Hand-over after the visit to a phone test laboratory

The customer tests cameras, radio and motion sensors of smartphones inside real offices. They need an indoor mobile robot with a tall mast that carries one phone at about eye height, drives it along set paths and turns it to set attitudes. They want 20 robots a year at a middle price.

The phone
- Bare phones, 145 to 175 mm long, up to 80 wide and 9 thick. Payload 0.5 kg at the phone's middle.
- The customer's wireless reference sensor moves rigidly with the phone: 42 x 35 x 16.5 mm, 24 g, two M3 threads 27 mm apart.
- With the phone level, its middle is 1.2 to 1.55 m above the floor.
- Upright, upside down, and level to either side; cameras looking ahead, back, up or down. At least 200 degrees a second. After a restart the robot knows the attitude without a homing run.

Driving
- 0.75 m/s on level floors; ramps of 1:12; bevelled door sills of 10 mm.
- It turns on the spot in a 900 mm aisle.
- It stops by itself before a stair edge and notices feet and table tops.
- Eight hours on a charge, at an average draw of 56 W.

Size
- At most 720 x 540 mm on the floor, and 1.75 m high with the phone in any attitude.
- Under 27 kg, so that two people can lift it into a van.

Safety and handling
- Anyone beside it, standing or crouching, can stop it at once. Stopping it by hand must not knock it over.
- Stopped or switched off, it stays put on the ramp, yet one person can still wheel it away.
- The battery is changed on site without taking the robot apart.
- Visitors see it, so it should look finished, with no loose cables.

Use is indoors and dry. Processes and suppliers are open.

**Design reasoning**

**What a phone at eye height does to a light robot**

I budget 21 kg. Covers and bought units could bring it nearer 24, so the load cases use 24 kg, 235 N. I estimate the centre of mass at 316 mm height.

Three cases rule: tipping, the 1:12 ramp (235 x 0.083 = 20 N along the slope), and holding 0.5 kg out on the end of a turning arm.

**Six wheels, with the driven pair near the middle**

Two driven wheels flush with the front and castors behind would be simpler. On a 644 x 460 base, though, the rear corners would then swing 473 mm from the axle, 946 mm across, too wide for the aisle. Shortening the base would cost the footprint that the mast needs. With the axle 35 mm behind the middle, the swing is 379 mm, 760 across. Four 100 mm castors, 444 x 308 mm apart, carry the corners.

Six rigid wheels cannot all touch an uneven floor, and a hollow would leave the drive spinning. So each drive wheel rides on a trailing arm, 145 mm long, that swings 5 degrees each way: 145 x sin 5° = 12.6 mm, enough for the sill. A 44 N spring at 90 mm from the pivot gives 27 N at the wheel. With the drive's own weight, about 41 N presses on the floor.

A blow from a sill on a castor is estimated at 120 N m. A 45 x 15 mm aluminium bar under the tray takes it. At the castor's 11 mm hole, (45 - 11) x 15² / 6 = 1,275 mm³ gives 94 MPa in bending alone.

**Drive and brakes**

A 24 V gearmotor turns each 125 mm wheel at 133 rpm, which is 0.87 m/s. The ramp plus 5 N of rolling drag needs 25 N x 0.0625 m / 2 = 0.78 N m a wheel, against 1.7 rated.

The gearhead should see torque only. An Oldham coupling therefore drives a separate axle in two 6902 bearings. The wheel is dished, so the middle of its tread lies 28 mm from the motor's face, between bearing centres at 27.5 and 37.5.

Spring-applied brakes hold 1.44 N m each, 46 N in all, more than twice the ramp's pull. From full speed: 0.87² / (2 x 46 / 24) = 0.20 m, plus 0.04 m of delay. The drop sensors meet the floor 440 mm ahead of the trailing castors. On a ramp with poor grip that margin would go, so the robot slows there to 0.6 m/s.

**A fixed mast, balanced by the battery**

Nobody asked for a changing height, so a lifting column would add mass up high for nothing. Two 20 x 40 mm T-slot uprights, 1,220 mm long, take nuts anywhere along their length and leave a cable way between them. They stand on a milled collar, which is bolted through the deck frame into two 12 x 70 mm cheeks on the tray. Thin sheet covers close the mast.

The mast stands at the back, about 5 kg at 135 mm behind the middle. The 3.9 kg battery goes 150 mm ahead of it: 675 against 585 kg mm.

**Two axes for the phone, the third from the base**

The base already sets the heading, so the head needs only roll, square to the mast's front, and tilt, along the phone. A third servo would only add weight at the top.

A yoke round both ends would balance the phone, but it needs a frame longer than 175 mm and a second bearing. I hold the phone from one end instead. The middle of a 175 mm phone is 113.5 mm from the roll axis: 0.5 x 9.81 x 0.1135 = 0.56 N m. Holder and sensor add about 0.17. The servo is rated at 0.82 and stalls at 4.1, so at 0.73 N m its 276 degrees a second fall to about 225.

A 6805 bearing carries the roll shaft. A four-point bearing keeps the holder's moment off the tilt servo. A lug and pin limit roll to -245 and 95 degrees. That is 340 in all, less than a turn, so the absolute encoder reads each attitude once and the tilt servo's cable cannot wind up in the hollow shaft. Phone and sensor are wireless, so no cable crosses the tilt joint.

The jaw slides 34 mm under two springs, and a screw then clamps it.

**Stopping it without tipping it**

One stop button sits on the deck for someone crouching. The other is on the mast, 1.0 m up. Facing straight back, it would tip the robot at about 18 N of push. Its seat leans only 30 degrees from level, so the press is mostly downward and the limit at rest rises to about 80 N.

Each button opens two lines, one for each of two relays in series. Wheels and servos lose power and the brakes close. A push button under the pod lifts the brakes from ahead of the main switch, so the robot can be wheeled when stopped or off.

**Making twenty a year**

No moulding tool pays at this number.
- Covers, tray, belly and battery hanger are laser-cut 5052 sheet, 1.2 to 2.5 mm, bent with plain or large radii.
- The deck frame is 4 mm sheet, to carry countersinks and threads.
- Posts, cheeks and castor bars are sawn from 6061 bar.
- Arms, roll plate and collar are milled; rims, housings and shafts are turned.
- Holder, jaw, cage, cap and sensor mounts are nylon powder prints, since their channels and angled seats would need many set-ups in metal.
- The panel is black acrylic that passes infrared. The depth camera looks through it, and the antennas sit behind it.

Motors, servos, castors, tyres, bearings, battery, computer and sensors are bought.

**Cables**

Motor and scanner leads rise through grommets or air windows in the tray. The head's leads pass through deck frame and collar and up through eyes in the mast ties. At the boards they end in plugs.

**Building and servicing it**

1. Tray with posts, cheeks, castor bars, sensors and boards.
2. Belly with both drives, built aside and screwed on from below. It comes off the same way, once the skirts' four lowest screws are out and the motor and scanner leads are unplugged.
3. Battery hanger, deck frame, deck and skirts.
4. Mast, roll unit, cap, covers, panel, then the tilt unit.
5. Battery, strap and hatch.

To change the battery: four hatch screws, two strap screws and one plug, then slide the pack back 48 mm and lift it out.

**Check against the brief**

- Phones and sensor: met for most sizes. The pocket is 80 mm high, with no play for an 80 mm phone, and the open jaw leaves none for putting in a 175 mm one, so the largest are to be tested. The pocket must grow to 81 mm, and the jaw open 3 mm further.
- Phone height: met, 1,375 mm.
- Attitudes and restart: met. Turned to look back, the cameras face the mast, so for a free view the base turns instead.
- Turning speed: met by calculation, 225 degrees a second at full payload; to be tested.
- Speed: met, 0.87 m/s on the level.
- Ramp: met, for torque and for holding.
- Sill: the travel suffices; the climb is to be tested.
- Aisle: met, 760 mm.
- Stair edge: partly met. Driving straight, it stops by calculation in 240 mm against 440. No sensor looks down at the sides, so a turn beside an edge is not guarded. Each side needs drop sensors too; the turning speed follows from their reach. Feet and table tops are watched by four line scanners and the depth camera; to be tested.
- Running time: missed. 460 Wh / 56 W = 8.2 h to empty, but a tenth is kept for the brake release, which leaves 7.4 h. It needs a 20 Ah pack, 0.4 kg heavier, and a bigger bay: 512 x 0.9 / 56 = 8.2 h, to be tested.
- Floor size: met, 650 over the screw heads by 482 over castors turned outward, 530 with the rollers below.
- Height: met, 1,531 mm, and about 1,590 with a 175 mm phone upright.
- Mass: met, 21 kg budgeted and 24 at worst, about 25 with the changes; to be weighed.
- Stop: met at rest, from behind and from the sides. Full braking alone uses 46 N x 0.316 m = 15 N m of the roughly 18 that tip the robot, so a hard press while it moves is to be tested. That leaves 3 / 18 x 80 = 13 N, so the seat must lean only 15 degrees: 1,000 x tan 15° = 268 mm aims the press between the castors. Both buttons stand at the back, so the reach from the front is to be tested. A third button belongs there, on the mast with a level seat, so that the press falls between the castors.
- Parking and battery change: met.
- Wheeling away: met on the level. Up the ramp it takes 25 N besides the gearheads' drag, which at the pod's height is enough to tip the robot, so it must be pushed lower down; to be tested. The brake release's button must move to a grip at 0.5 m, where tipping takes 18 / 0.5 = 36 N.
- Looks: met, no cable outside.
- Price: not costed.

One weak spot I can't accept:
- A push of 13 N at the phone starts to tip the robot when the castors stand the worst way. Four rollers 15 mm above the floor, 250 mm ahead of and behind the middle and 150 to each side, clear of castors and scanners, must catch it. Less the lean, toppling then takes about 235 x 0.2 = 47 N m, or 235 x 0.165 = 39 sideways over castors turned inward, 28 N at the phone; a bump is to be tested.

Weak spots I accept:
- Roll has no brake, so without power the holder sinks until it hangs.
- The roll shaft has one bearing. About 0.6 N m from the overhanging gimbal reaches the servo's own output bearing, whose life is to be tested.
- Full braking needs a friction of about 0.66.
- A 175 mm phone passes the panel's foot with less than 2 mm.
- The mast's sway after a stop is to be measured.

Open points, none yet in the model that follows:
- Holding up its release: rollers, side sensors, stop buttons, grip.
- Due before delivery: holder, battery.

design.py (build123d, millimetres) builds the pieces and their assembly, and ends with product, the parts list, where each made piece names the folder of its shop programs. Its other words: bodies: what moves as one, the first standing still; joins: how the copies of a body hold; joints: a tree, each at 0 in the pose drawn; after: joints that move first; holds_by: the pair that keeps a setting, or hand, or load; stops: copies that meet at the end of a range; rolls: how it runs on the floor; springs: their two ends; cables: drawn only; order: each copy with the way it comes from, and how far; show: about six seconds of the product at work; along: threaded on before the wire is fixed; yearly: how many are made in a year; spec: the ratings, loads, sizes and flows of such a product; drives: what moves each axis; tools: tool points with their payload. Part 1 of 4:

FILE: design.py
"""Mobile robot with a tall mast and a two-axis phone gimbal. The front, and the way it drives, is -y."""
from functools import cache
from math import atan, cos, degrees, radians, sin, tan

from build123d import *

# ---------------------------------------------------------------- base covers
BASE_W, BASE_D, BASE_R = 644, 460, 95
COVER_T = 1.5
DECK_Z = 240
SKIRT_Z, SKIRT_TOP, SKIRT_SEAM = 107, 234, 2
APRON_Z = 45
SKIRT_SCREW_X, SEAM_SCREW_Y, SKIRT_SCREW_Z = 205, 16, (124, 217)
APRON_SCREW_X, APRON_SCREW_Z = 103, 64
HATCH_W, HATCH_D, HATCH_R, HATCH_GAP = 472, 304, 25, 1.2
HATCH_SCREW_X, HATCH_SCREW_Y = 215, 119
LAMP_PITCH, LAMP_FIRST, LAMP_W, LAMP_H, LAMP_T, TAPE_T = 23.3, 9.5, 6, 3.6, 1.6, 0.4
ROCKER_AT, JACK_AT = (-95, 185), (-60, 185)  # x, z on the rear skirt
STOP_AT, STOP_TRAVEL, STOP_HOLE = (-88, 202), 4, 22.3  # IEC 60947-5-1 button on the deck, besides the one on the mast
INNER_X, INNER_Y = BASE_W / 2 - COVER_T, BASE_D / 2 - COVER_T

# ---------------------------------------------------------------- chassis
TRAY_Z, TRAY_T, TRAY_FLANGE = 135, 2.5, 22
TRAY_TOP = TRAY_Z + TRAY_T
FRAME_T, FRAME_INSET, FRAME_RIM, FRAME_LEDGE, FRAME_SPOKE = 4, 2.5, 16, 8, 20
LAMP_NOTCH, LAMP_NOTCH_X = (6, 16), -18  # the lamp lead's way to the strip
FRAME_TOP = DECK_Z - COVER_T
FRAME_Z = FRAME_TOP - FRAME_T
POST_L, POST_W, POST_SCREW = 20, 12, 15  # bar, and its end screws from the skirt
POST_H = FRAME_Z - TRAY_TOP
BELLY_W, BELLY_L, BELLY_Z, BELLY_T = 240, 446, 19, 2
BELLY_FLOOR, BELLY_END_H, BELLY_FLANGE, NOSE_RAKE = 270, 22, 22, 47
BELLY_IN = BELLY_W / 2 - BELLY_T
BELLY_SCREW_X, BELLY_SCREW_Y = 132, (-200, -90, 110, 200)
FIN_SCREW_Y, FIN_SCREW_Z, RAKED_SCREW_Z, FIN_R = 214, (33, 85), (59, 85), 9
BRACKET_LEG, BRACKET_END = 24, 9
CHEEK_L, CHEEK_T, CHEEK_X, CHEEK_Y, CHEEK_PITCH, CHEEK_HOLE = 70, 12, 35, 138, 52, 25
CABLE_WAY = 30  # through deck frame and collar
BATTERY, BATTERY_Y, BATTERY_SOCKET = (181, 80, 170), -150, (-58, 135)  # well forward, against the mast's weight
BATTERY_Z, BATTERY_PLAY, BATTERY_SLIDE = APRON_Z + BELLY_T, 4, 48  # it slides back to come out through the hatch
BATTERY_PAD, BATTERY_PAD_T, BATTERY_PAD_X, BATTERY_PAD_FITTED = (30, 36), 12, 72, 8  # foam on top: it presses on a pack 2 over or under its size
BAY_PAD, BAY_PAD_T, BAY_PAD_Y, BAY_PAD_Z = (70, 36), 6, -165, (97, 75)  # foam in the play at its sides and at its front
HANGER_X, HANGER_LIP, HANGER_FOOT, HANGER_SCREW_X, HANGER_SCREW_Y = BATTERY[0] / 2 + BATTERY_PLAY + BELLY_T / 2, 50, 9, 110, -80
HANGER_FROM, HANGER_TO = BATTERY_Y - BATTERY[1] / 2 - BATTERY_PLAY - BELLY_T, BATTERY_Y + BATTERY[1] / 2 + BATTERY_SLIDE
STRAP_W, STRAP_Y, STRAP_TAB, STRAP_Z, STRAP_SLOT = 40, -135, 26, TRAY_TOP + BELLY_T, 6
VENTS, VENT_L = ((-228, 120), (256, 64)), 170  # middle and width of the tray's air windows
GROMMET_X, GROMMET_Y, GROMMET_HOLE, LEAD_Y = (30, -15, 82), -43, 25, -48  # a bore of 21 passes a motor's plug, 18 across corners, beside the other lead
DROP_X, DROP_Y, DROP_Z, DROP_PITCH, DROP_DOWN = 170, 201.5, 109, 26, 17  # a pair of lenses at each corner: their beams pass 3.5 under the skirt and meet the floor 440 ahead of the trailing castor
DROP_SENSOR, DROP_HOLES = (24, 14, 8), 18
MOUNT_W, MOUNT_Y, MOUNT_T, MOUNT_SCREW = 50, (-27, 12), 4, (16, -20)
MOUNT_SLOT, MOUNT_SLOT_Y, MOUNT_LINER = (38, 10), 3.5, 1.5  # the plug at either end of a lead passes it
SCANNER, SCANNER_Z, SCANNER_HOLES = (44, 16, 12), 33, 36  # they look out under the aprons
SIDE_SCANNER_Z, SCANNER_PLATE, SCANNER_PLATE_SCREW = 98, (50, 45), 14  # two more look out under the skirts' sides, where the corners swing in a turn
BOARD, BOARD_R, BOARD_Y, BOARD_T, BOARD_HOLES, STANDOFF_H = (160, 100), 3, 22, 1.6, (150, 90), 12
BOARD_Z = TRAY_Z + STANDOFF_H
PLUGS = {"battery": (-58, -41), "left motor": (-20, -42), "left encoder": (-5, -44), "right motor": (26, -42), "right encoder": (41, -44), "front drop": (60, -44),
         "switch": (-72, -6), "charge": (-73, 22), "stop": (-56, 44), "lamps": (-18, 44), "head": (-36, 44), "rear drop": (56, 44), "computer": (74, 20),
         "mast stop": (13, 44), "release": (25, 44)}
COMPUTER, COMPUTER_X, COMPUTER_HOLES = (56, 85), 186, (49, 58)

# ---------------------------------------------------------------- castors
CASTOR_X, CASTOR_Y, CASTOR_D, CASTOR_W, CASTOR_TRAIL = 222, 154, 100, 35, 37
CASTORS = {"front right": (1, -1, 40), "front left": (-1, -1, -35), "rear right": (1, 1, 124), "rear left": (-1, 1, 90)}  # side, end, swivel
CROWN_D, CROWN_Z, RACE_H, FORK_W, FORK_LEG = 52, 104, 6, 48, 5
CASTOR_BAR, CASTOR_BAR_X, CASTOR_BAR_L = (45, 15), 197, 441  # from post to post under the tray: it takes a sill's blow on a castor, 120 N m, at about 110 MPa
CASTOR_TOP, CASTOR_STEM = TRAY_Z - CASTOR_BAR[1], 35

# ---------------------------------------------------------------- drive, all of it
WHEEL_D, WHEEL_W, RIM_D, RIM_T, RIM_WEB, RIM_DISH = 125, 24, 105, 4, 7, 29
RIM_HUB_D, RIM_HUB_L, RIM_HOLES, RIM_HOLE, RIM_HOLE_R = 24, 17, 6, 20, 31
RIM_SHOULDER, RIM_LEAD, RIM_GROOVE = (109, 3), (2.5, 4), (6, 1)  # the tyre goes up the lead-in to the shoulder, and its rib drops into the groove
AXLE_Y, AXLE_Z, ARM_X = 35, WHEEL_D / 2, 112  # ARM_X: the motor's face, from which the drive's lengths run outward
ARM_T, ARM_HUB_R, ARM_BOSS_R, ARM_FLOOR, ARM_SUNK, MOTOR_ROOM = 16, 31, 12, 8, 12, 52  # the motor is sunk into the arm's hub
ARM_PIVOT, PIVOT_Z, ARM_SPRING, ARM_SPRING_HOLE = 145, 35, 90, 10  # the pivot lies ahead and low: a wheel's pull adds 0.24 of itself to its load
ARM_DROOP, ARM_BUMP = 5, 5  # degrees: 13 mm each way, for door sills and ramps
MOTOR_D, MOTOR_L, MOTOR_PILOT, MOTOR_PCD, MOTOR_SHAFT, MOTOR_SHAFT_L, MOTOR_FLAT = 42, 110, 25, 35, 8, 12, 3.5
MOTOR_SEAT, MOTOR_HEAD, MOTOR_CBORE = MOTOR_PILOT + 0.04, 7.5, 4.2
WHEEL_BEARING = (15, 28, 7)  # 6902
COUPLING_D, COUPLING_AT, COUPLING_L, COUPLING_HUB, COUPLING_TENON, COUPLING_GAP = 20, 2.5, 21, 6.5, (5, 2.7), 0.25  # Oldham: the gearhead gives torque only
BEARING_AT, BEARING_SPAN, BEARING_FLOAT = 24, 10, 0.1
BEARING_TUBE = (25, 27.9, BEARING_AT - ARM_FLOOR)  # round the coupling, from the arm to the first bearing's outer ring
HOUSING_D, HOUSING_L, HOUSING_PCD, NOSE_D, LIP_D, LIP_T = 54, 18, 45, 35, 24, 2
HOUSING_BORE = BEARING_TUBE[2] + BEARING_SPAN + WHEEL_BEARING[2] + BEARING_FLOAT
AXLE_COLLAR, AXLE_SEAT, AXLE_STUB = 18.5, 12, 10
WHEEL_SPACER = (15.1, 19, 4)  # between hub and bearing: it takes the wheel nut's 10 kN (20 N m)
HUB_AT = BEARING_AT + BEARING_SPAN + WHEEL_BEARING[2] + WHEEL_SPACER[2]
TRACK_X = ARM_X + HUB_AT - RIM_DISH + WHEEL_W / 2
AXLE_SHOULDER, AXLE_END = HUB_AT - 0.5, HUB_AT + RIM_HUB_L - 1
KEY_W, KEY_L, KEY_DEPTH, KEY_AT = 4, 12, 2.5, HUB_AT + 8  # DIN 6885
PIVOT_D, PIVOT_SEAT, PIVOT_BAR, PIVOT_FLOAT = 12, 14, 16, 0.1  # the float at each end of a sleeve is set by turned lengths alone
SLEEVE_D, SLEEVE_BODY, SLEEVE_L, SLEEVE_PROUD, ARM_CBORE = 16, 18, 32, 0.3, (20, 5.5)
THRUST_WASHER, END_WASHER = (12, 18, 1), (6.4, 18, 1.6)  # DIN 988 and ISO 7093
PIVOT_BLOCK, PIVOT_SCREW_PITCH = (12, 40, 23), 26
FLOOR_TOP, BEAM_END = BELLY_Z + BELLY_T, ARM_T - ARM_SUNK
PIVOT_Y, SPRING_Y, SPRING_X = AXLE_Y - ARM_PIVOT, AXLE_Y - ARM_PIVOT + ARM_SPRING, ARM_X - ARM_SUNK + ARM_T / 2
SLEEVE_END = ARM_X + BEAM_END - ARM_CBORE[1] + SLEEVE_PROUD
PIVOT_END, PIVOT_STEP = SLEEVE_END + PIVOT_FLOAT, SLEEVE_END - SLEEVE_L - PIVOT_FLOAT - THRUST_WASHER[2]
PIVOT_SHOULDER = PIVOT_STEP - PIVOT_BLOCK[0] - 1  # the block stays 1 short of the thrust washer, so that it cannot pinch the sleeve
WHEEL_SLOT, WHEEL_SLOT_X, TYRE_WINDOW = 72, 96, (30, 56)
GUIDE_D, GUIDE_STEM, GUIDE_STUD, GUIDE_TOP, GUIDE_WAY, STOP_WASHER = 12, 6, (8, 24), 150, 22, (4.3, 12, 4)
TYRE_STRETCH = 2.5
DROOP_Z = FLOOR_TOP + STOP_WASHER[2]
BEAM_Z = round(DROOP_Z + (ARM_SPRING + STOP_WASHER[1] / 2) * tan(radians(ARM_DROOP)), 1)
SPRING_Z = BEAM_Z + ARM_T
BUMP_Z = round(PIVOT_Z + (SPRING_Z - PIVOT_Z) / cos(radians(ARM_BUMP)) + (ARM_SPRING + GUIDE_D / 2) * tan(radians(ARM_BUMP)), 1)
WHEEL_SPRING = dict(wire=1.5, outer=16, active_coils=18, free_length=132, fitted_length=round(TRAY_Z - SPRING_Z, 1))  # 44 N: 41 N on its wheel, and 36 at full droop

# ---------------------------------------------------------------- mast
MAST_W, MAST_FRONT, MAST_SEAM, MAST_BACK, MAST_R, MAST_GAP = 150, 90, 150, 180, 30, 1.2
MAST_T, MAST_BACK_R = 1.2, 8
COLLAR_H, COLLAR_INSET, COLLAR_SEAM = 27.5, 1.5, 0.8  # it stands on the deck frame, through the deck
COLLAR_SPIGOT, COLLAR_FLOOR, COLLAR_WALL, COLLAR_CBORE, COLLAR_POCKET_R = 3, 7.5, 5, 13.5, 7
COLUMN_Z = FRAME_TOP + COLLAR_H
HEAD_Z, HEAD_GAP, CAP_Z, TOP_Z, TOP_R = 1117, 2, 1486, 1531, 35
CAP_WALL, CAP_TAB, CAP_SCREW_Z = 3, 36, 1462
PANEL_Y, PANEL_T, PANEL_Z, PANEL_R, PANEL_HOLE = 118, 3, 1169, 25, 51
PANEL_BACK = PANEL_Y + PANEL_T
COLUMN_SCREW_Z = (275, 552, 829, 1107)
HEAD_BACK_SCREW_Z = (1127, 1477)
HEAD_FRONT_SCREW_Z = (*HEAD_BACK_SCREW_Z, 1406, 1416, 1426)
PROFILE, SLOT, SLOT_LIP, SLOT_WIDE, SLOT_DEEP, PROFILE_CORE = 20, 6.2, 1.8, 11, 6.1, 4.2  # 20 x 40 T-slot, slot 6
UPRIGHT_X, UPRIGHT_FRONT = MAST_W / 2 - MAST_T - PROFILE / 2, MAST_SEAM - PROFILE
INSIDE_W, INSIDE_T, INSIDE_GRIP = MAST_W - 2 * COLLAR_INSET, UPRIGHT_FRONT - PANEL_BACK, 4.5  # what spans the uprights
TIE_Z, TIE_H, TIE_EYE = (480, 900, 1215), 24, 22
ANTENNA, ANTENNA_X, ANTENNA_Z = (12, 0.6, 60), 30, 1275
CAMERA, CAMERA_Z, CAMERA_DOWN, CAMERA_HOLES = (50, 20, 14), 1507, 30, 42  # in the cap; it looks through the panel, whose black grade passes infrared
CAP_WINDOW, CAMERA_RIB = (58, 33), 10
POD_Z, POD_OUT, POD_LEAN = 1000, 25, 30  # the stop button's seat behind the mast: it is pressed mostly downward, so that it cannot tip the robot
POD_W, POD_ENDS, POD_SHELF, POD_WALL, POD_GAP, POD_BAR, POD_SCREW_Z = 56, (-95, 45), 22, 4, 0.8, (144, 24), (-75, 25)
RELEASE_AT, RELEASE_D = 62, 16  # the brakes' release button, down the pod's underside

# ---------------------------------------------------------------- gimbal
GIMBAL_Z, TILT_Y = 1375, 59
SERVO_W, SERVO_L, SERVO_H, SERVO_NOSE = 28.5, 46.5, 34, 11.25
HORN_D, HORN_T, HORN_PILOT, HORN_PCD = 20.5, 2, 8, 16
SERVO_SIDE_HOLES = [(along, deep) for along in (0, 28) for deep in (4, 30)]
SERVO_BACK_HOLES = [(along, across) for along in (8, 32) for across in (-11, 11)]
SERVO_FRONT_HOLES, SERVO_SOCKETS, SERVO_SOCKET = SERVO_BACK_HOLES[2:], (9, 25), (3, 10.5, 4.5)  # the two sockets lie in its tail
ROLL_BEARING, ROLL_BEARING_Y, ROLL_LIP = (25, 37, 7), 121.5, 34  # 6805
ROLL_PLATE_H, ROLL_PLATE_SCREW_Z, ROLL_PLATE_WINDOW = 80, 25, (22, 56, 43)
DOWEL, DOWEL_IN, DOWEL_PLAY = (4, 16), 7, 4.1  # they place the roll plate on the uprights
ROLL_HORN_Y, ROLL_BORE, ROLL_FLOOR, ROLL_FLANGE, ROLL_SHOULDER, ROLL_SPIGOT = 140, 21, 3.5, (40, 4), 28, (23.8, 1.5)
ROLL_RANGE = (-245, 95)  # between the two sides of one stop pin: less than a turn, so the servo's encoder reads each pose once
STOP_PIN, STOP_PIN_R, STOP_PIN_OUT, LUG_R, LUG_ROOT = (4, 12), 23, 4, 24.5, 2.8  # the pin stands over the bearing, and meets a lug on the shaft's flange
ROLL_CABLE_SLOT, ROLL_CABLE_Y = (11, 6), 133  # passes the servo's plug
CRADLE_WALL, CRADLE_FOOT, CRADLE_SCREW = 3, 4, (26, -30)
FLANGE_W, FLANGE_H, FLANGE_R, FLANGE_T, FLANGE_Y, FLANGE_BLEND = 52, 55, 9, 5, 116, 4
FLANGE_SCREWS = (26, 18)
TILT_FACE, CAGE_H, CAGE_FRONT, CAGE_SIDE, CAGE_CHEEK = -4.5, 37, TILT_Y - 13.5, 2.5, 14  # TILT_FACE: the servo's front, in x
HOOD, KNOB_H, BOSS_H = (5, 16, 11), 4.5, 1
TILT_BEARING = (25, 32, 4)  # four-point: it takes the holder's moment, 0.7 N m at rated load, off the servo
TILT_PLATE_T, TILT_PLATE_L, TILT_LIP, TILT_NOTCH, TILT_NOTCH_AT, TILT_CBORE = 5, 50, 29, 22, 38, 1.5
DISC_D, DISC_T, DISC_GAP = 50, 4, 0.5
DISC_L, DISC_SHOULDER, DISC_GRIP = TILT_PLATE_T - HORN_T + DISC_GAP + DISC_T, 27, 4.5  # the horns' screws end 0.5 inside the horns
DISC_SCREW_R, DISC_SCREW_ANGLES, INSERT_D, INSERT_M3_D, INSERT_L = 21.5, (-23, 7), 3.5, 4, 5.7
DISC_SCREWS = [(DISC_SCREW_R * sin(radians(a)), s * DISC_SCREW_R * cos(radians(a))) for a in DISC_SCREW_ANGLES for s in (1, -1)]
HOLDER_X = TILT_FACE - HORN_T - DISC_L  # the holder's lengths run from here to the left
PHONE, PHONE_AT = (163, 9, 78), 12
HOLDER_T, HOLDER_L, HOLDER_R, TONGUE_L, TONGUE_H, HOLDER_EDGE = 9, 111, 5, 157, 51, 1.5
CLAWS, CLAW_T, CLAW_RAMP = ((0, 35), (84, 107)), (2.5, 2), 4  # from and to; thick above and below; their sloped ends
CAMERA_WINDOW = (11, 58, 4, 35)  # from, to, bottom, top
PAD_T, PAD, LIP, JAW_LIP, LIP_THICK = 1, (7, 40), 2, 4, 2.3
JAW_AT, JAW_L, JAW_H, JAW_R, JAW_SKIRT, JAW_SKIRT_T = PHONE_AT + PHONE[0] + PAD_T, 11, 49, 3, 6, 1.5
JAW_OPEN, JAW_SHUT = 12 + JAW_LIP, 18  # for bare phones of 145 to 175, up to 80 wide
LOCK_AT, LOCK_L, LOCK_INSERT, LOCK_WAY = 101, 10, 9, 5  # an M3 screw, sunk in the holder's lower edge, clamps the slide: 110 N, 20 g on the rated load
SLIDE_T, SLIDE_H = 3, 45
SLIDE_PLAY, SPACER_D = 0.3, 5
SLIDE_Y, SLIDE_FROM, SLIDE_TO, SLIDE_SCREW_Z = -9.3, 79, JAW_AT + JAW_L - 1.5, 14
JAW_SPRING = dict(wire=0.5, outer=5.5, active_coils=33, free_length=81, fitted_length=39)  # the two give 7 N shut and 18 N open
JAW_SPRING_AT, JAW_SPRING_Z = 83, 4.5
SENSOR, SENSOR_AT = (42, 16.5, 35), 85
SENSOR_SCREWS = [(101, s * 13.5) for s in (1, -1)]
HOLDER_BACK = -PHONE[1] / 2 - HOLDER_T

CLEAR = {2: 2.2, 2.5: 2.9, 3: 3.4, 4: 4.5, 5: 5.5, 6: 6.6, 10: 11}
PITCH = {2: 0.4, 2.5: 0.45, 3: 0.5, 4: 0.7, 5: 0.8, 6: 1, 8: 1.25, 10: 1.5}
CLINCH_HOLE, CLINCH_M3_HOLE, STANDOFF_D, WASHER_M8, WASHER_M10 = 6.4, 4.2, 4.2, (8.4, 16, 1.6), (10.5, 20, 2)
MIN, MID, MAX = Align.MIN, Align.CENTER, Align.MAX
UP, DOWN, FRONT, BACK, RIGHT, LEFT = (0, 0, 1), (0, 0, -1), (0, -1, 0), (0, 1, 0), (1, 0, 0), (-1, 0, 0)
SIDES = (1, -1)


def on(point, normal, x_dir=None):
    """A place on a face, with z out of it."""
    return Plane(origin=point, x_dir=x_dir, z_dir=normal).location


def ring_of(pcd, z, start=0):
    return [Rot(0, 0, start + 90 * k) * Pos(pcd / 2, 0, z) for k in range(4)]


def both_ends(places):
    return [*places, *(Rot(0, 0, 180) * place for place in places)]


# ---------------------------------------------------------------- places of screws and units
def skirt_places(z, depth=0):
    return [*(on((s * SKIRT_SCREW_X, depth - BASE_D / 2, z), FRONT) for s in SIDES), *(on((s * (BASE_W / 2 - depth), -SEAM_SCREW_Y, z), (s, 0, 0)) for s in SIDES)]


APRON_SCREWS = [on((s * APRON_SCREW_X, -BASE_D / 2, APRON_SCREW_Z), FRONT) for s in SIDES]
SKIRT_SCREWS = [*skirt_places(SKIRT_SCREW_Z[0]), *skirt_places(SKIRT_SCREW_Z[1]), *APRON_SCREWS]
FIN_SCREWS = both_ends([on((s * BELLY_W / 2, -FIN_SCREW_Y, z), (s, 0, 0)) for s, heights in zip(SIDES, (FIN_SCREW_Z, RAKED_SCREW_Z)) for z in heights])
POSTS = both_ends([*(Pos(s * SKIRT_SCREW_X, POST_SCREW - INNER_Y) * Rot(0, 0, -90) for s in SIDES), *(Pos(INNER_X - POST_SCREW, s * SEAM_SCREW_Y) for s in SIDES)])
END_POSTS, SIDE_POSTS = ([post for post in POSTS if (abs(post.position.Y) > CASTOR_Y) == at_end] for at_end in (True, False))
CHEEK_SCREWS = [(s * CHEEK_X, CHEEK_Y + e * CHEEK_PITCH / 2) for s in SIDES for e in SIDES]
BELLY_SCREWS = [(s * BELLY_SCREW_X, y) for s in SIDES for y in BELLY_SCREW_Y]
HATCH_SCREWS = [(s * HATCH_SCREW_X, e * HATCH_SCREW_Y) for s in SIDES for e in SIDES]
BOARD_SCREWS = [(s * BOARD_HOLES[0] / 2, BOARD_Y + e * BOARD_HOLES[1] / 2) for s in SIDES for e in SIDES]
COMPUTER_SCREWS = [(COMPUTER_X + s * COMPUTER_HOLES[0] / 2, e * COMPUTER_HOLES[1] / 2) for s in SIDES for e in SIDES]
DROP_REACH = DROP_Z / tan(radians(DROP_DOWN))  # one beam of a pair lands in the castor's lane, the other in the drive wheel's
DROP_OUT, DROP_TOE = (degrees(atan(aside / DROP_REACH)) for aside in ((CASTOR_X + TRACK_X) / 2 - DROP_X, (CASTOR_X - TRACK_X - DROP_PITCH) / 2))
DROP_MOUNTS = [on((s * DROP_X, e * DROP_Y, TRAY_Z), UP, (e * cos(radians(DROP_OUT)), -s * sin(radians(DROP_OUT)), 0)) for e in SIDES for s in SIDES]
DROP_LENSES = [Pos(s * DROP_PITCH / 2, 0, DROP_Z - TRAY_Z) * Rot(0, 0, -s * DROP_TOE) * Rot(90 - DROP_DOWN, 0, 0) * Rot(0, 180, 0) for s in SIDES]  # in their mount: z along the beam, y up
DROP_SENSORS = [mount * lens for mount in DROP_MOUNTS for lens in DROP_LENSES]
MOUNT_SCREWS = [mount * Pos(s * MOUNT_SCREW[0], MOUNT_SCREW[1]) for mount in DROP_MOUNTS for s in SIDES]
CASTOR_BARS = both_ends([Pos(CASTOR_BAR_X, 0, CASTOR_TOP)])
SIDE_SCANNERS = both_ends([on((CASTOR_BAR_X, 0, SIDE_SCANNER_Z), RIGHT, BACK)])
SCANNERS = [*both_ends([on((0, -BELLY_FLOOR / 2, SCANNER_Z), FRONT, RIGHT)]), *SIDE_SCANNERS]
SCANNER_SCREWS = [scanner * Pos(s * SCANNER_HOLES / 2, 0) for scanner in SCANNERS for s in SIDES]
PLATE_SCREWS = [(s * SCANNER_PLATE_SCREW, CASTOR_TOP + CASTOR_BAR[1] / 2 - SIDE_SCANNER_Z) for s in SIDES]
GROMMETS = [(x, GROMMET_Y) for x in GROMMET_X]
STRAP_SCREWS, HANGER_SCREWS = ([(s * HANGER_SCREW_X, y) for s in SIDES] for y in (STRAP_Y, HANGER_SCREW_Y))
COUPLING_HUBS = [Pos(0, 0, COUPLING_AT), Pos(0, 0, COUPLING_AT + COUPLING_L) * Rot(0, 0, 90) * Rot(180, 0, 0)]  # on the motor's shaft, and on the axle
SET_SCREWS = [on((0, 0, COUPLING_HUB / 2), out) * Pos(0, 0, tip) for out, tip in ((BACK, MOTOR_FLAT), (LEFT, MOTOR_SHAFT / 2 - 0.01))]  # their tips in a hub: on the flat, and on the round
UPRIGHT_SCREWS = [(s * UPRIGHT_X, MAST_SEAM + e * PROFILE / 2) for s in SIDES for e in SIDES]
CASTOR_PLACES = [Pos(s * CASTOR_X, e * CASTOR_Y) * Rot(0, 0, swivel) for s, e, swivel in CASTORS.values()]
DRIVES = [on((s * ARM_X, AXLE_Y, AXLE_Z), (s, 0, 0), BACK) for s in SIDES]
SPRING_GUIDES = [(s * SPRING_X, SPRING_Y) for s in SIDES]
PIVOTS = [on((s * (SLEEVE_END - SLEEVE_L), PIVOT_Y, PIVOT_Z), (s, 0, 0)) for s in SIDES]
PIVOT_ENDS = [on((s * PIVOT_END, PIVOT_Y, PIVOT_Z), (s, 0, 0)) for s in SIDES]
PIVOT_BLOCKS = [Pos(s * (PIVOT_SHOULDER + PIVOT_BLOCK[0] / 2), PIVOT_Y, FLOOR_TOP) * Rot(0, 0, 90 - 90 * s) for s in SIDES]
PIVOT_SCREWS = [(place.position.X, PIVOT_Y + e * PIVOT_SCREW_PITCH / 2) for place in PIVOT_BLOCKS for e in SIDES]
BAY_PADS = [*(on((s * (HANGER_X - BELLY_T / 2), BAY_PAD_Y, BAY_PAD_Z[0]), (-s, 0, 0), UP) for s in SIDES), on((0, HANGER_FROM + BELLY_T, BAY_PAD_Z[1]), BACK, RIGHT)]
ROLL_PLATE_SCREWS = [(s * UPRIGHT_X, e * ROLL_PLATE_SCREW_Z) for s in SIDES for e in SIDES]
ROLL_SERVO = on((0, ROLL_HORN_Y + HORN_T, GIMBAL_Z), FRONT, DOWN)
TILT_SERVO = on((TILT_FACE, TILT_Y, GIMBAL_Z), (-1, 0, 0), BACK)
HOLDER = Pos(HOLDER_X, TILT_Y, GIMBAL_Z)
CAGE_SCREWS = [(s * FLANGE_SCREWS[0] / 2, e * FLANGE_SCREWS[1] / 2) for s in SIDES for e in SIDES]
LOCK = on((-LOCK_AT, SLIDE_Y, -SLIDE_H / 2), DOWN)  # in the holder: the lock screw's tip
POD = Pos(0, MAST_SEAM, POD_Z)
POD_SEAT = Pos(0, MAST_BACK - MAST_SEAM + POD_OUT) * Rot(-POD_LEAN, 0, 0)
POD_RELEASE = POD_SEAT * on((0, POD_SHELF, -RELEASE_AT), BACK, RIGHT)
POD_SCREWS = [on((s * UPRIGHT_X, PROFILE + INSIDE_GRIP, z), BACK, UP) for z in POD_SCREW_Z for s in SIDES]
STOPS = [(Pos(*STOP_AT, DECK_Z), COVER_T + FRAME_T), (POD * POD_SEAT, POD_WALL)]  # each button's seat, and what its ring clamps
CAP = Pos(0, MAST_SEAM, CAP_Z)
CAP_CAMERA = Pos(0, PANEL_BACK - MAST_SEAM + 0.5 + CAMERA[1] / 2 * sin(radians(CAMERA_DOWN)), CAMERA_Z - CAP_Z) * Rot(90 + CAMERA_DOWN, 0, 0)  # z along its view, y up
CAMERA_SCREWS = [CAP_CAMERA * Pos(s * CAMERA_HOLES / 2, 0) for s in SIDES]


def mast_screws(end, heights):
    """Along both sides of the mast, in the front (-1) or back (1) slots."""
    return [on((s * MAST_W / 2, MAST_SEAM + end * PROFILE / 2, z), (s, 0, 0), UP) for s in SIDES for z in heights]


MAST_SCREWS = [*mast_screws(-1, COLUMN_SCREW_Z), *mast_screws(1, COLUMN_SCREW_Z), *mast_screws(-1, HEAD_FRONT_SCREW_Z), *mast_screws(1, HEAD_BACK_SCREW_Z)]
INSIDE_SCREWS = [on((s * UPRIGHT_X, UPRIGHT_FRONT - INSIDE_GRIP, z), FRONT, UP)
                 for z in (*TIE_Z, GIMBAL_Z - ROLL_PLATE_SCREW_Z, GIMBAL_Z + ROLL_PLATE_SCREW_Z, CAP_SCREW_Z) for s in SIDES]


# ---------------------------------------------------------------- sketches and features used by several pieces
def base_outline(inset=0):
    with BuildSketch() as outline:
        RectangleRounded(BASE_W - 2 * inset, BASE_D - 2 * inset, BASE_R - inset)
    return outline.sketch


def hatch_outline(grow=0):
    with BuildSketch() as outline:
        RectangleRounded(HATCH_W + 2 * grow, HATCH_D + 2 * grow, HATCH_R + grow)
        with Locations((0, MAST_SEAM)):
            add(mast_outline(COLLAR_INSET - HATCH_GAP + grow), mode=Mode.SUBTRACT)
        fillet([v for v in outline.vertices().group_by(Axis.Y)[-1] if abs(v.X) < MAST_W], 2 - grow / 2)
    return outline.sketch


def mast_outline(inset=0):
    """About the middle of the seam between the front and back covers."""
    with BuildSketch() as outline:
        with Locations((0, MAST_FRONT - MAST_SEAM + inset)):
            Rectangle(MAST_W - 2 * inset, MAST_BACK - MAST_FRONT - 2 * inset, align=(MID, MIN))
        fillet(outline.vertices().group_by(Axis.Y)[0], MAST_R - inset)
        fillet(outline.vertices().group_by(Axis.Y)[-1], MAST_BACK_R - inset)
    return outline.sketch


def arch(z0, inset=0):
    """The head as seen from the front, from z0 up; z = 0 is the cap's seam."""
    with BuildSketch(Plane.XZ) as outline:
        with Locations((0, z0)):
            Rectangle(MAST_W - 2 * inset, TOP_Z - CAP_Z - z0 - inset, align=(MID, MIN))
        fillet(outline.vertices().group_by(Axis.Y)[-1], TOP_R - inset)
    return outline.sketch


def folded(plane, t, *points):
    """The section of a sheet whose middle runs through the points, bent to an inner radius of one thickness."""
    with BuildSketch(plane) as section:
        with BuildLine():
            FilletPolyline(*points, radius=1.5 * t)
        trace(line_width=t)
    return section.sketch


def turned(*points):
    """Half of a section through the z axis, from (radius, z) points."""
    with BuildSketch(Plane.XZ) as section:
        with BuildLine():
            Polyline(*points, close=True)
        make_face()
    return section.sketch


def drill_depth(d, depth):
    return round(depth + 2.5 * PITCH[d], 1)


def tapped(d, depth):
    """Blind threads at the current locations, each with its longer core hole."""
    Cylinder(d / 2, depth, align=(MID, MID, MAX), mode=Mode.SUBTRACT)
    Cylinder((d - PITCH[d]) / 2, drill_depth(d, depth), align=(MID, MID, MAX), mode=Mode.SUBTRACT)


def countersunk(d, depth=None):
    CounterSinkHole(CLEAR[d] / 2, 1.12 * d, depth, 90)  # ISO 10642


def block(x, y, z, mode=Mode.ADD):
    """A box between pairs of coordinates."""
    with Locations((min(x), min(y), min(z))):
        Box(abs(x[1] - x[0]), abs(y[1] - y[0]), abs(z[1] - z[0]), align=MIN, mode=mode)


def about(size):
    return -size / 2, size / 2


# ---------------------------------------------------------------- base covers
def skirt(rear):
    with BuildPart() as part:
        with BuildSketch():
            add(base_outline())
            add(base_outline(COVER_T), mode=Mode.SUBTRACT)
            with Locations((0, -SKIRT_SEAM / 2)):
                Rectangle(2 * BASE_W, BASE_D, align=(MID, MAX), mode=Mode.INTERSECT)
        extrude(amount=SKIRT_TOP - SKIRT_Z)
        block(about(BELLY_W), (-BASE_D / 2, -INNER_Y), (APRON_Z - SKIRT_Z, 0))
        with Locations([Pos(0, 0, -SKIRT_Z) * place for place in SKIRT_SCREWS]):
            Hole(CLEAR[6] / 2, 2 * COVER_T)  # wide, for the play across the rolled corners
        if rear:  # main switch and charge socket
            with Locations(on((-ROCKER_AT[0], -BASE_D / 2, ROCKER_AT[1] - SKIRT_Z), FRONT, RIGHT)):
                Box(19.2, 12.9, 4 * COVER_T, mode=Mode.SUBTRACT)
            with Locations(on((-JACK_AT[0], -BASE_D / 2, JACK_AT[1] - SKIRT_Z), FRONT)):
                Hole(8.2 / 2, 2 * COVER_T)
    return part.part


def make_front_skirt():
    return skirt(rear=False)


def make_rear_skirt():
    return skirt(rear=True)


def make_deck():
    with BuildPart() as part:
        with BuildSketch():
            add(base_outline())
            RectangleRounded(HATCH_W + 2 * HATCH_GAP, HATCH_D + 2 * HATCH_GAP, HATCH_R + HATCH_GAP, mode=Mode.SUBTRACT)
            with Locations((0, MAST_SEAM)):
                add(mast_outline(COLLAR_INSET - HATCH_GAP), mode=Mode.SUBTRACT)
            with Locations(STOP_AT):
                Circle(STOP_HOLE / 2, mode=Mode.SUBTRACT)
        extrude(amount=COVER_T)
    return part.part


def make_hatch():
    with BuildPart() as part:
        extrude(hatch_outline(), COVER_T)
        with Locations(HATCH_SCREWS):
            Hole(CLEAR[4] / 2)
    return part.part


def make_deck_frame():
    """Carries deck, hatch and mast; its black edge is the ground of the lamp strip."""
    with BuildSketch() as windows:
        add(base_outline(FRAME_RIM))
        RectangleRounded(HATCH_W + 2 * FRAME_LEDGE, HATCH_D + 2 * FRAME_LEDGE, HATCH_R + FRAME_LEDGE, mode=Mode.SUBTRACT)
        Rectangle(BASE_W, 2 * SEAM_SCREW_Y + FRAME_SPOKE, mode=Mode.SUBTRACT)
        with Locations((-SKIRT_SCREW_X, 0), (0, 0), (SKIRT_SCREW_X, 0)):
            Rectangle(FRAME_SPOKE, BASE_D, mode=Mode.SUBTRACT)
        Rectangle(2 * SKIRT_SCREW_X, BASE_D, align=(MID, MIN), mode=Mode.SUBTRACT)  # solid from post to post, under mast and stop button
        fillet([v for v in windows.vertices() if is_corner(windows.sketch, v)], 5)
    with BuildSketch() as opening:
        add(hatch_outline(-FRAME_LEDGE))
        with GridLocations(2 * (HATCH_SCREW_X + FRAME_SPOKE), 2 * (HATCH_SCREW_Y + FRAME_SPOKE), 2, 2):  # lugs for the hatch's screws
            RectangleRounded(2 * (FRAME_SPOKE + FRAME_LEDGE), 2 * (FRAME_SPOKE + FRAME_LEDGE), FRAME_LEDGE, mode=Mode.SUBTRACT)
        fillet([v for v in opening.vertices() if is_corner(opening.sketch, v)], 5)
    with BuildPart() as part:
        with BuildSketch():
            add(base_outline(FRAME_INSET))
            add([windows.sketch, opening.sketch], mode=Mode.SUBTRACT)
            for places, d in ((CHEEK_SCREWS, CLEAR[6]), ([(0, CHEEK_Y)], CABLE_WAY), ([STOP_AT], STOP_HOLE)):
                with Locations(places):
                    Circle(d / 2, mode=Mode.SUBTRACT)
            with Locations((LAMP_NOTCH_X, BASE_D / 2 - FRAME_INSET)):
                SlotOverall(2 * LAMP_NOTCH[1], LAMP_NOTCH[0], rotation=90, mode=Mode.SUBTRACT)
        extrude(amount=FRAME_T)
        with Locations([Pos(0, 0, FRAME_T) * post for post in POSTS]):
            countersunk(4)
        with Locations(HATCH_SCREWS):
            Hole(4 / 2)
    return part.part


def is_corner(sketch, vertex):
    """Whether the two edges of a sketch that meet here do so at an angle."""
    a, b = (e.tangent_at(end) for e in sketch.edges() for end in (0, 1) if (e @ end - Vector(vertex)).length < 1e-4)
    return abs(a.dot(b)) < 0.99


def make_lamp_tape():
    with BuildPart() as part:
        with BuildSketch():
            add(base_outline(FRAME_INSET - TAPE_T))
            add(base_outline(FRAME_INSET), mode=Mode.SUBTRACT)
        extrude(amount=FRAME_T)
    return part.part


def make_lamp_row():
    inset = FRAME_INSET - TAPE_T
    path = base_outline(inset).wire()
    start = path.param_at_point((LAMP_FIRST, inset - BASE_D / 2))
    count = round(path.length / LAMP_PITCH)
    with BuildPart() as part:
        with BuildSketch(Plane.XY.offset(FRAME_T - 0.2)):  # the strip's clear lip
            add(base_outline(inset - 0.3))
            add(base_outline(inset), mode=Mode.SUBTRACT)
        extrude(amount=0.2)
        along = [(start + k / count) % 1 for k in range(count)]
        with Locations([Plane(path @ u + Vector(0, 0, FRAME_T), path % u, UP).location for u in along]):
            Box(LAMP_W, LAMP_T, LAMP_H, align=(MID, MAX, MAX))
    return part.part


# ---------------------------------------------------------------- chassis
def make_tray():
    """Carries everything."""
    edge = COVER_T + 2 * TRAY_T
    with BuildPart() as part:
        with BuildSketch():
            add(base_outline(edge))
            with Locations((0, (HANGER_FROM + HANGER_TO) / 2)):  # the battery's hanger drops in here
                RectangleRounded(2 * HANGER_X + 3 * BELLY_T + 1, HANGER_TO - HANGER_FROM + 2, 2, mode=Mode.SUBTRACT)
            for x, width in VENTS:
                with Locations((x, 0)):
                    RectangleRounded(width, VENT_L, 20, mode=Mode.SUBTRACT)
            with Locations([(s * TRACK_X, AXLE_Y) for s in SIDES]):  # the tyres rise into these
                RectangleRounded(*TYRE_WINDOW, 5, mode=Mode.SUBTRACT)
            with Locations([Pos(0, 0, -TRAY_Z) * mount * Pos(0, MOUNT_SLOT_Y) for mount in DROP_MOUNTS]):
                SlotOverall(*(size + 2 * MOUNT_LINER + 0.6 for size in MOUNT_SLOT), mode=Mode.SUBTRACT)
            mount_screws = [tuple(place.position)[:2] for place in MOUNT_SCREWS]
            for places, d in (([post.position for post in POSTS], CLEAR[4]), (CHEEK_SCREWS, CLEAR[6]), (SPRING_GUIDES, GUIDE_WAY),
                              (CASTOR_PLACES, CLEAR[10]), (BOARD_SCREWS + COMPUTER_SCREWS, STANDOFF_D), (GROMMETS, GROMMET_HOLE),
                              (STRAP_SCREWS + HANGER_SCREWS + BELLY_SCREWS + mount_screws, CLINCH_HOLE)):
                with Locations(places):
                    Circle(d / 2, mode=Mode.SUBTRACT)
        extrude(amount=TRAY_T)
        for plane, reach, length in ((Plane.YZ, INNER_Y, BASE_W), (Plane.XZ, INNER_X, BASE_D)):
            for s in SIDES:
                middle = s * (reach - TRAY_T / 2)
                flange = folded(plane, TRAY_T, (middle - s * 4 * TRAY_T, TRAY_T / 2), (middle, TRAY_T / 2), (middle, -TRAY_FLANGE))
                extrude(flange, length / 2 - BASE_R - 2, both=True)
        with Locations([Pos(0, 0, -TRAY_Z) * place for place in both_ends(skirt_places(SKIRT_SCREW_Z[0], COVER_T))]):
            Hole(CLINCH_HOLE / 2, 2 * TRAY_T)
    return part.part


def make_belly():
    """A hat section that comes off the tray from below, with the drives in it. Its walls run on past its floor as fins; two of their four ends are raked."""
    t, h, half = BELLY_T, TRAY_Z - BELLY_Z, BELLY_W / 2
    wall, floor_end, fin_z = half - t / 2, BELLY_FLOOR / 2 - 3 * t, 2.5 * t
    with BuildPart() as part:
        hat = [(half + BELLY_FLANGE, h - t / 2), (wall, h - t / 2), (wall, t / 2)]
        extrude(folded(Plane.XZ, t, *hat, *((-x, z) for x, z in hat[::-1])), BELLY_L / 2, both=True)
        for s in SIDES:
            block(about(BELLY_W), (s * floor_end, s * BELLY_L), (0, fin_z), Mode.SUBTRACT)
            with BuildSketch(Plane.YZ):
                with BuildLine():
                    Polyline((s * BELLY_FLOOR / 2, fin_z), (s * BELLY_L / 2, fin_z), (s * BELLY_L / 2, NOSE_RAKE - BELLY_Z), close=True)
                make_face()
            extrude(amount=half, dir=(s, 0, 0), mode=Mode.SUBTRACT)
            end = s * (BELLY_FLOOR - t) / 2
            extrude(folded(Plane.YZ, t, (end - s * 4 * t, t / 2), (end, t / 2), (end, BELLY_END_H)), half - 3 * t, both=True)
        fillet([e for e in part.edges().filter_by(Axis.X) if abs(abs(e.center().Y) - BELLY_L / 2) < 0.01 and abs(e.center().Z - fin_z) < 0.01], FIN_R)
        with BuildSketch():  # the arms' hubs swing in these gaps
            with Locations([(s * (WHEEL_SLOT_X + half / 2), AXLE_Y) for s in SIDES]):
                RectangleRounded(half, WHEEL_SLOT, 6)
        extrude(amount=h, mode=Mode.SUBTRACT)
        for places, d in ((FIN_SCREWS, CLEAR[5]), (SCANNER_SCREWS[:4], CLINCH_M3_HOLE), ([Pos(x, y, TRAY_Z) for x, y in BELLY_SCREWS], CLEAR[5]),
                          ([Pos(x, y, FLOOR_TOP) for x, y in PIVOT_SCREWS], CLEAR[5]), ([Pos(x, y, FLOOR_TOP) for x, y in SPRING_GUIDES], CLEAR[4])):
            with Locations([Pos(0, 0, -BELLY_Z) * place for place in places]):
                Hole(d / 2, 2 * t)
    return part.part


def apron_bracket(side, heights):
    """Joins a fin to the apron; its origin is their inner corner at the apron's screw"""
    t = BELLY_T
    z0, z1 = heights[0] - APRON_SCREW_Z - BRACKET_END + 1, heights[1] - APRON_SCREW_Z + BRACKET_END
    with BuildPart() as part:
        extrude(folded(Plane.XY.offset(z0), t, (-side * BRACKET_LEG, t / 2), (-side * t / 2, t / 2), (-side * t / 2, BRACKET_LEG)), z1 - z0, dir=UP)
        if z0 < APRON_Z - APRON_SCREW_Z:
            block((0, -side * BRACKET_LEG), (0, 2.5 * t), (z0, APRON_Z - APRON_SCREW_Z + 3), Mode.SUBTRACT)
            fillet(part.edges().filter_by(Axis.X).group_by(Axis.Z)[0].sort_by(Axis.Y)[0], FIN_R - 1)
        with Locations([on((0, INNER_Y - FIN_SCREW_Y, z - APRON_SCREW_Z), RIGHT) for z in heights], on((side * (APRON_SCREW_X - BELLY_IN), 0, 0), FRONT)):
            Hole(CLINCH_HOLE / 2, 2 * t)
    return part.part


def make_long_bracket():
    return apron_bracket(1, FIN_SCREW_Z)


def make_short_bracket():
    return apron_bracket(-1, RAKED_SCREW_Z)


POST_HOLES = [(on((0, 0, 0), DOWN), 4, 9.5), (on((0, 0, POST_H), UP), 4, 9.5), (on((POST_SCREW, 0, SKIRT_SCREW_Z[1] - TRAY_TOP), RIGHT), 5, 10)]
CHEEK_HOLES = [(on((0, e * CHEEK_PITCH / 2, z), way), 6, 16) for e in SIDES for z, way in ((0, DOWN), (POST_H, UP))]
CHEEK_WINDOWS = [(0, 0, POST_H / 2 + e * 18) for e in SIDES]


def make_deck_post():
    with BuildPart() as part:
        block((POST_SCREW - POST_L, POST_SCREW), about(POST_W), (0, POST_H))
        for place, d, depth in POST_HOLES:
            with Locations(place):
                tapped(d, depth)
    return part.part


def make_mast_cheek():
    with BuildPart() as part:
        Box(CHEEK_T, CHEEK_L, POST_H, align=(MID, MID, MIN))
        with Locations([on(point, RIGHT) for point in CHEEK_WINDOWS]):
            Hole(CHEEK_HOLE / 2)
        for place, d, depth in CHEEK_HOLES:
            with Locations(place):
                tapped(d, depth)
    return part.part


CASTOR_BAR_HOLES = [(on((x - CASTOR_BAR_X, e * y, 0), DOWN), CLEAR[d]) for e in SIDES for x, y, d in ((CASTOR_X, CASTOR_Y, 10), (SKIRT_SCREW_X, INNER_Y - POST_SCREW, 4))]
CASTOR_BAR_THREADS = [(on((0, y, CASTOR_BAR[1] / 2), LEFT), 4, 10) for y, _ in PLATE_SCREWS]


def make_castor_bar():
    """Carries a side's two castors, and is screwed through the tray into two posts; x = 0 is its inner face"""
    with BuildPart() as part:
        Box(CASTOR_BAR[0], CASTOR_BAR_L, CASTOR_BAR[1], align=(MIN, MID, MIN))
        for place, d in CASTOR_BAR_HOLES:
            with Locations(place):
                Hole(d / 2)
        for place, d, depth in CASTOR_BAR_THREADS:
            with Locations(place):
                tapped(d, depth)
    return part.part


def make_scanner_plate():
    """Hangs on a castor bar's inner face; its origin is the scanner's middle"""
    with BuildPart() as part:
        with BuildSketch():
            with Locations((0, TRAY_Z - 1 - SIDE_SCANNER_Z)):
                RectangleRounded(*SCANNER_PLATE, 3, align=(MID, MAX))
            with GridLocations(SCANNER_HOLES, 0, 2, 1):
                Circle(CLINCH_M3_HOLE / 2, mode=Mode.SUBTRACT)
            with Locations(PLATE_SCREWS):
                Circle(CLEAR[4] / 2, mode=Mode.SUBTRACT)
        extrude(amount=-BELLY_T)
    return part.part

def make_battery_hanger():
    """Hangs in the tray's window, behind the apron; z = 0 is its underside"""
    t, top, lip = BELLY_T, STRAP_Z - APRON_Z - BELLY_T / 2, HANGER_FROM + BELLY_T / 2
    start = HANGER_FROM + 3 * t
    with BuildPart() as part:
        hat = [(HANGER_SCREW_X + HANGER_FOOT, top), (HANGER_X, top), (HANGER_X, t / 2)]
        extrude(folded(Plane.XZ.offset(-start), t, *hat, *((-x, z) for x, z in hat[::-1])), HANGER_TO - start, dir=BACK)
        extrude(folded(Plane.YZ, t, (start + t, t / 2), (lip, t / 2), (lip, HANGER_LIP)), HANGER_X - 2.5 * t, both=True)
        with Locations([(x, y, top) for x, y in STRAP_SCREWS + HANGER_SCREWS]):
            Hole(CLEAR[5] / 2, 2 * t)
    return part.part


STRAP_H = BATTERY_Z + BATTERY[2] + BATTERY_PAD_FITTED - STRAP_Z


def make_battery_strap():
    t, top = BELLY_T, STRAP_H + BELLY_T / 2
    tab = BATTERY_Y + BATTERY[1] / 2 + t / 2 - STRAP_Y
    with BuildPart() as part:
        hat = [(HANGER_SCREW_X + HANGER_FOOT, t / 2), (HANGER_X, t / 2), (HANGER_X, top)]
        extrude(folded(Plane.XZ, t, *hat, *((-x, z) for x, z in hat[::-1])), STRAP_W / 2, both=True)
        extrude(folded(Plane.YZ, t, (0, top), (tab, top), (tab, top - STRAP_TAB)), STRAP_W, both=True)
        with BuildSketch():  # slots: it is pushed forward until its tab bears on the pack
            with Locations([(x, 0) for x, _ in STRAP_SCREWS]):
                SlotCenterToCenter(STRAP_SLOT, CLEAR[5] + 0.5, rotation=90)
        extrude(amount=t, mode=Mode.SUBTRACT)
    return part.part


def make_battery_pad():
    with BuildPart() as part:
        with BuildSketch():
            RectangleRounded(*BATTERY_PAD, 3)
        extrude(amount=BATTERY_PAD_T)
    return part.part


def make_bay_pad():
    with BuildPart() as part:
        with BuildSketch():
            RectangleRounded(*BAY_PAD, 3)
        extrude(amount=BAY_PAD_T)
    return part.part


def make_sensor_mount():
    """Hangs under the tray between belly and castor bar; y is the way its two sensors look"""
    w, h, deep = DROP_SENSOR
    with BuildPart() as part:
        with BuildSketch(Plane(DROP_LENSES[0]).offset(-deep)):
            with Locations((1, -h / 2)):
                Rectangle(w + 2, TRAY_Z - DROP_Z + MOUNT_T, align=(MID, MIN))
            with GridLocations(DROP_HOLES, 0, 2, 1):
                Circle(CLEAR[3] / 2, mode=Mode.SUBTRACT)
        extrude(amount=-MOUNT_T)
        split(bisect_by=Plane.YZ, keep=Keep.TOP)  # the two seats meet in the middle, so that each lies flat under its sensor
        mirror(about=Plane.YZ)
        split(bisect_by=Plane.XY.offset(-1), keep=Keep.BOTTOM)
        with BuildSketch():
            with Locations((0, MOUNT_Y[0])):
                RectangleRounded(MOUNT_W, MOUNT_Y[1] - MOUNT_Y[0], 4, align=(MID, MIN))
        extrude(amount=-MOUNT_T)
        with BuildSketch():  # places it, and lines the leads' slot in the tray
            with Locations((0, MOUNT_SLOT_Y)):
                SlotOverall(*(size + 2 * MOUNT_LINER for size in MOUNT_SLOT))
        extrude(amount=TRAY_T + 1.5)
        chamfer(part.edges().group_by(Axis.Z)[-1], 0.4)
        with BuildSketch():
            with Locations((0, MOUNT_SLOT_Y)):
                SlotOverall(*MOUNT_SLOT)
        extrude(amount=MOUNT_T + 0.5, both=True, mode=Mode.SUBTRACT)
        with Locations([(s * MOUNT_SCREW[0], MOUNT_SCREW[1]) for s in SIDES]):
            Hole(CLEAR[5] / 2, MOUNT_T)
    return part.part


def make_control_board():
    with BuildPart() as part:
        with BuildSketch():
            RectangleRounded(*BOARD, BOARD_R)
            with GridLocations(*BOARD_HOLES, 2, 2):
                Circle(3.2 / 2, mode=Mode.SUBTRACT)
        extrude(amount=BOARD_T)
    return part.part


# ---------------------------------------------------------------- drive: z runs outward along the axle from the motor's face, x backward
ARM_BOSS, ARM_SEAT = (-ARM_PIVOT, PIVOT_Z - AXLE_Z), (SPRING_Y - AXLE_Y, SPRING_Z - AXLE_Z, ARM_T / 2 - ARM_SUNK)


def arm_outline():
    top = ARM_SEAT[1]
    with BuildSketch() as outline:
        Circle(ARM_HUB_R)
        with Locations((0, top)):
            Rectangle(ARM_PIVOT, ARM_T, align=(MAX, MAX))
        SlotArc(Edge.make_line(ARM_BOSS, (-ARM_PIVOT, top - ARM_BOSS_R)), 2 * ARM_BOSS_R)
        fillet([v for v in outline.vertices() if is_corner(outline.sketch, v)], 8)
    return outline.sketch


def make_swing_arm():
    """The right one"""
    with BuildPart() as part:
        extrude(Pos(0, 0, -ARM_SUNK) * arm_outline(), ARM_T, dir=UP)
        Cylinder(ARM_HUB_R, ARM_T, align=(MID, MID, MIN))
        with Locations((0, 0, ARM_T)):
            CounterBoreHole(MOTOR_SEAT / 2, HOUSING_D / 2, ARM_T - ARM_FLOOR)
        with Locations((*ARM_BOSS, BEAM_END)):  # the pivot's end washer and screw lie sunk in it
            CounterBoreHole(SLEEVE_D / 2, ARM_CBORE[0] / 2, ARM_CBORE[1])
        mouths = ((HOUSING_D / 2, ARM_T), (SLEEVE_D / 2, -ARM_SUNK))
        chamfer([e for e in part.edges().filter_by(GeomType.CIRCLE) if e.is_closed and (round(e.radius, 2), round(e.arc_center.Z, 2)) in mouths], 0.4)
        Cylinder(MOTOR_ROOM / 2, ARM_SUNK, align=(MID, MID, MAX), mode=Mode.SUBTRACT)
        with Locations(ring_of(MOTOR_PCD, ARM_FLOOR)):
            CounterBoreHole(CLEAR[4] / 2, MOTOR_HEAD / 2, MOTOR_CBORE)
        with Locations(ring_of(HOUSING_PCD, 0, 45)):
            Hole(4 / 2, ARM_FLOOR)
        with Locations(on(ARM_SEAT, BACK)):
            Hole(ARM_SPRING_HOLE / 2)
    return part.part


def make_left_swing_arm():
    with BuildPart() as part:
        mirror(make_swing_arm(), Plane.XZ)
    return part.part


SLEEVE_FIT, SLEEVE_SEAT = SLEEVE_D + 0.04, ARM_T - ARM_CBORE[1] + SLEEVE_PROUD


def make_pivot_sleeve():
    """From its inner end outward; its shoulder bears on the arm, and its ends run on steel washers"""
    bore, seat, body, shoulder = PIVOT_D / 2, SLEEVE_FIT / 2, SLEEVE_BODY / 2, SLEEVE_L - SLEEVE_SEAT
    with BuildPart() as part:
        revolve(turned((bore + 0.4, 0), (body, 0), (body, shoulder), (seat, shoulder), (seat, SLEEVE_L - 0.3), (seat - 0.3, SLEEVE_L), (bore + 0.4, SLEEVE_L), (bore, SLEEVE_L - 0.4), (bore, 0.4)), Axis.Z)
    return part.part


PIVOT_JOURNAL, PIVOT_FIT, PIVOT_HEIGHT, PIVOT_THREAD, PIVOT_END_THREAD = PIVOT_D - 0.06, PIVOT_SEAT - 0.04, PIVOT_Z - FLOOR_TOP, 10, (6, 13)


def make_pivot_shaft():
    """At each end a seat for the block, a journal for the sleeve, and a thread for the screw that keeps the arm on"""
    seat, journal = PIVOT_FIT / 2, PIVOT_JOURNAL / 2
    half = [(PIVOT_BAR / 2, PIVOT_SHOULDER), (seat, PIVOT_SHOULDER), (seat, PIVOT_STEP), (journal, PIVOT_STEP), (journal, PIVOT_END - 0.5), (journal - 0.5, PIVOT_END), (0, PIVOT_END)]
    with BuildPart() as part:
        revolve(turned(*half, *((r, -z) for r, z in half[::-1])), Axis.Z)
        with Locations([on((0, 0, s * PIVOT_END), (0, 0, s)) for s in SIDES]):
            tapped(*PIVOT_END_THREAD)
    return part.part


PIVOT_BORE, PIVOT_FEET = on((-PIVOT_BLOCK[0] / 2, 0, PIVOT_HEIGHT), LEFT), [on((0, e * PIVOT_SCREW_PITCH / 2, 0), DOWN) for e in SIDES]


def make_pivot_block():
    """Stands on the belly's floor, against the shaft's shoulder"""
    with BuildPart() as part:
        Box(*PIVOT_BLOCK, align=(MID, MID, MIN))
        with Locations(PIVOT_BORE):
            CounterSinkHole(PIVOT_SEAT / 2, PIVOT_SEAT / 2 + 0.3, counter_sink_angle=90)
        with Locations(PIVOT_FEET):
            tapped(5, PIVOT_THREAD)
    return part.part


HOUSING_END, HOUSING_FIT = HOUSING_BORE + LIP_T, HOUSING_D - 0.04


def make_bearing_housing():
    bore, fit = WHEEL_BEARING[1] / 2, HOUSING_FIT / 2  # two 6902 bearings, H7
    with BuildPart() as part:
        revolve(turned((bore + 0.5, 0), (fit - 0.5, 0), (fit, 0.5), (fit, HOUSING_L), (NOSE_D / 2, HOUSING_L), (NOSE_D / 2, HOUSING_END - 0.5), (NOSE_D / 2 - 0.5, HOUSING_END),
                       (LIP_D / 2, HOUSING_END), (LIP_D / 2, HOUSING_BORE), (bore, HOUSING_BORE), (bore, 0.5)), Axis.Z)
        with Locations(ring_of(HOUSING_PCD, 0, 45)):
            Hole(CLEAR[4] / 2)
    return part.part


def make_bearing_tube():
    with BuildPart() as part:
        add(ring(*BEARING_TUBE))
        chamfer(part.edges().filter_by(GeomType.CIRCLE).group_by(SortBy.RADIUS)[-1].sort_by(Axis.Z)[-1], 0.3)
    return part.part


AXLE_STEP, AXLE_TIP = COUPLING_AT + COUPLING_L, AXLE_END + 17
AXLE_START, AXLE_FLAT_END = AXLE_STEP - AXLE_STUB, AXLE_STEP - 1
AXLE_THREAD, AXLE_RELIEF = 10, (7.7, 2.5)  # M10 for the wheel's lock nut
AXLE_JOURNAL, AXLE_FIT, AXLE_STUB_D = WHEEL_BEARING[0] + 0.01, AXLE_SEAT - 0.02, MOTOR_SHAFT - 0.02  # k5 in the 6902 bearings
AXLE_COLLAR_Z = (BEARING_AT + WHEEL_BEARING[2], BEARING_AT + BEARING_SPAN)


def make_axle():
    stub, seat, fit, collar, stud = AXLE_STUB_D / 2, AXLE_JOURNAL / 2, AXLE_FIT / 2, AXLE_COLLAR / 2, AXLE_THREAD / 2
    neck, neck_end = AXLE_RELIEF[0] / 2, AXLE_END + AXLE_RELIEF[1]
    with BuildPart() as part:
        revolve(turned((0, AXLE_START), (stub - 0.5, AXLE_START), (stub, AXLE_START + 0.5), (stub, AXLE_STEP), (seat - 0.5, AXLE_STEP), (seat, AXLE_STEP + 0.5),
                       (seat, AXLE_COLLAR_Z[0]), (collar, AXLE_COLLAR_Z[0]), (collar, AXLE_COLLAR_Z[1]), (seat, AXLE_COLLAR_Z[1]), (seat, AXLE_SHOULDER - 0.4), (seat - 0.4, AXLE_SHOULDER),
                       (fit, AXLE_SHOULDER), (fit, AXLE_END - 0.5), (fit - 0.5, AXLE_END), (neck, AXLE_END), (neck, neck_end), (stud, neck_end),
                       (stud, AXLE_TIP - 1), (stud - 1, AXLE_TIP), (0, AXLE_TIP)), Axis.Z)
        block((MOTOR_FLAT, MOTOR_SHAFT), about(MOTOR_SHAFT), (AXLE_START, AXLE_FLAT_END), Mode.SUBTRACT)  # for the coupling's set screw
        with BuildSketch(Plane((AXLE_SEAT / 2 - KEY_DEPTH, 0, KEY_AT), UP, RIGHT)):
            SlotOverall(KEY_L, KEY_W)
        extrude(amount=KEY_W, mode=Mode.SUBTRACT)
    return part.part
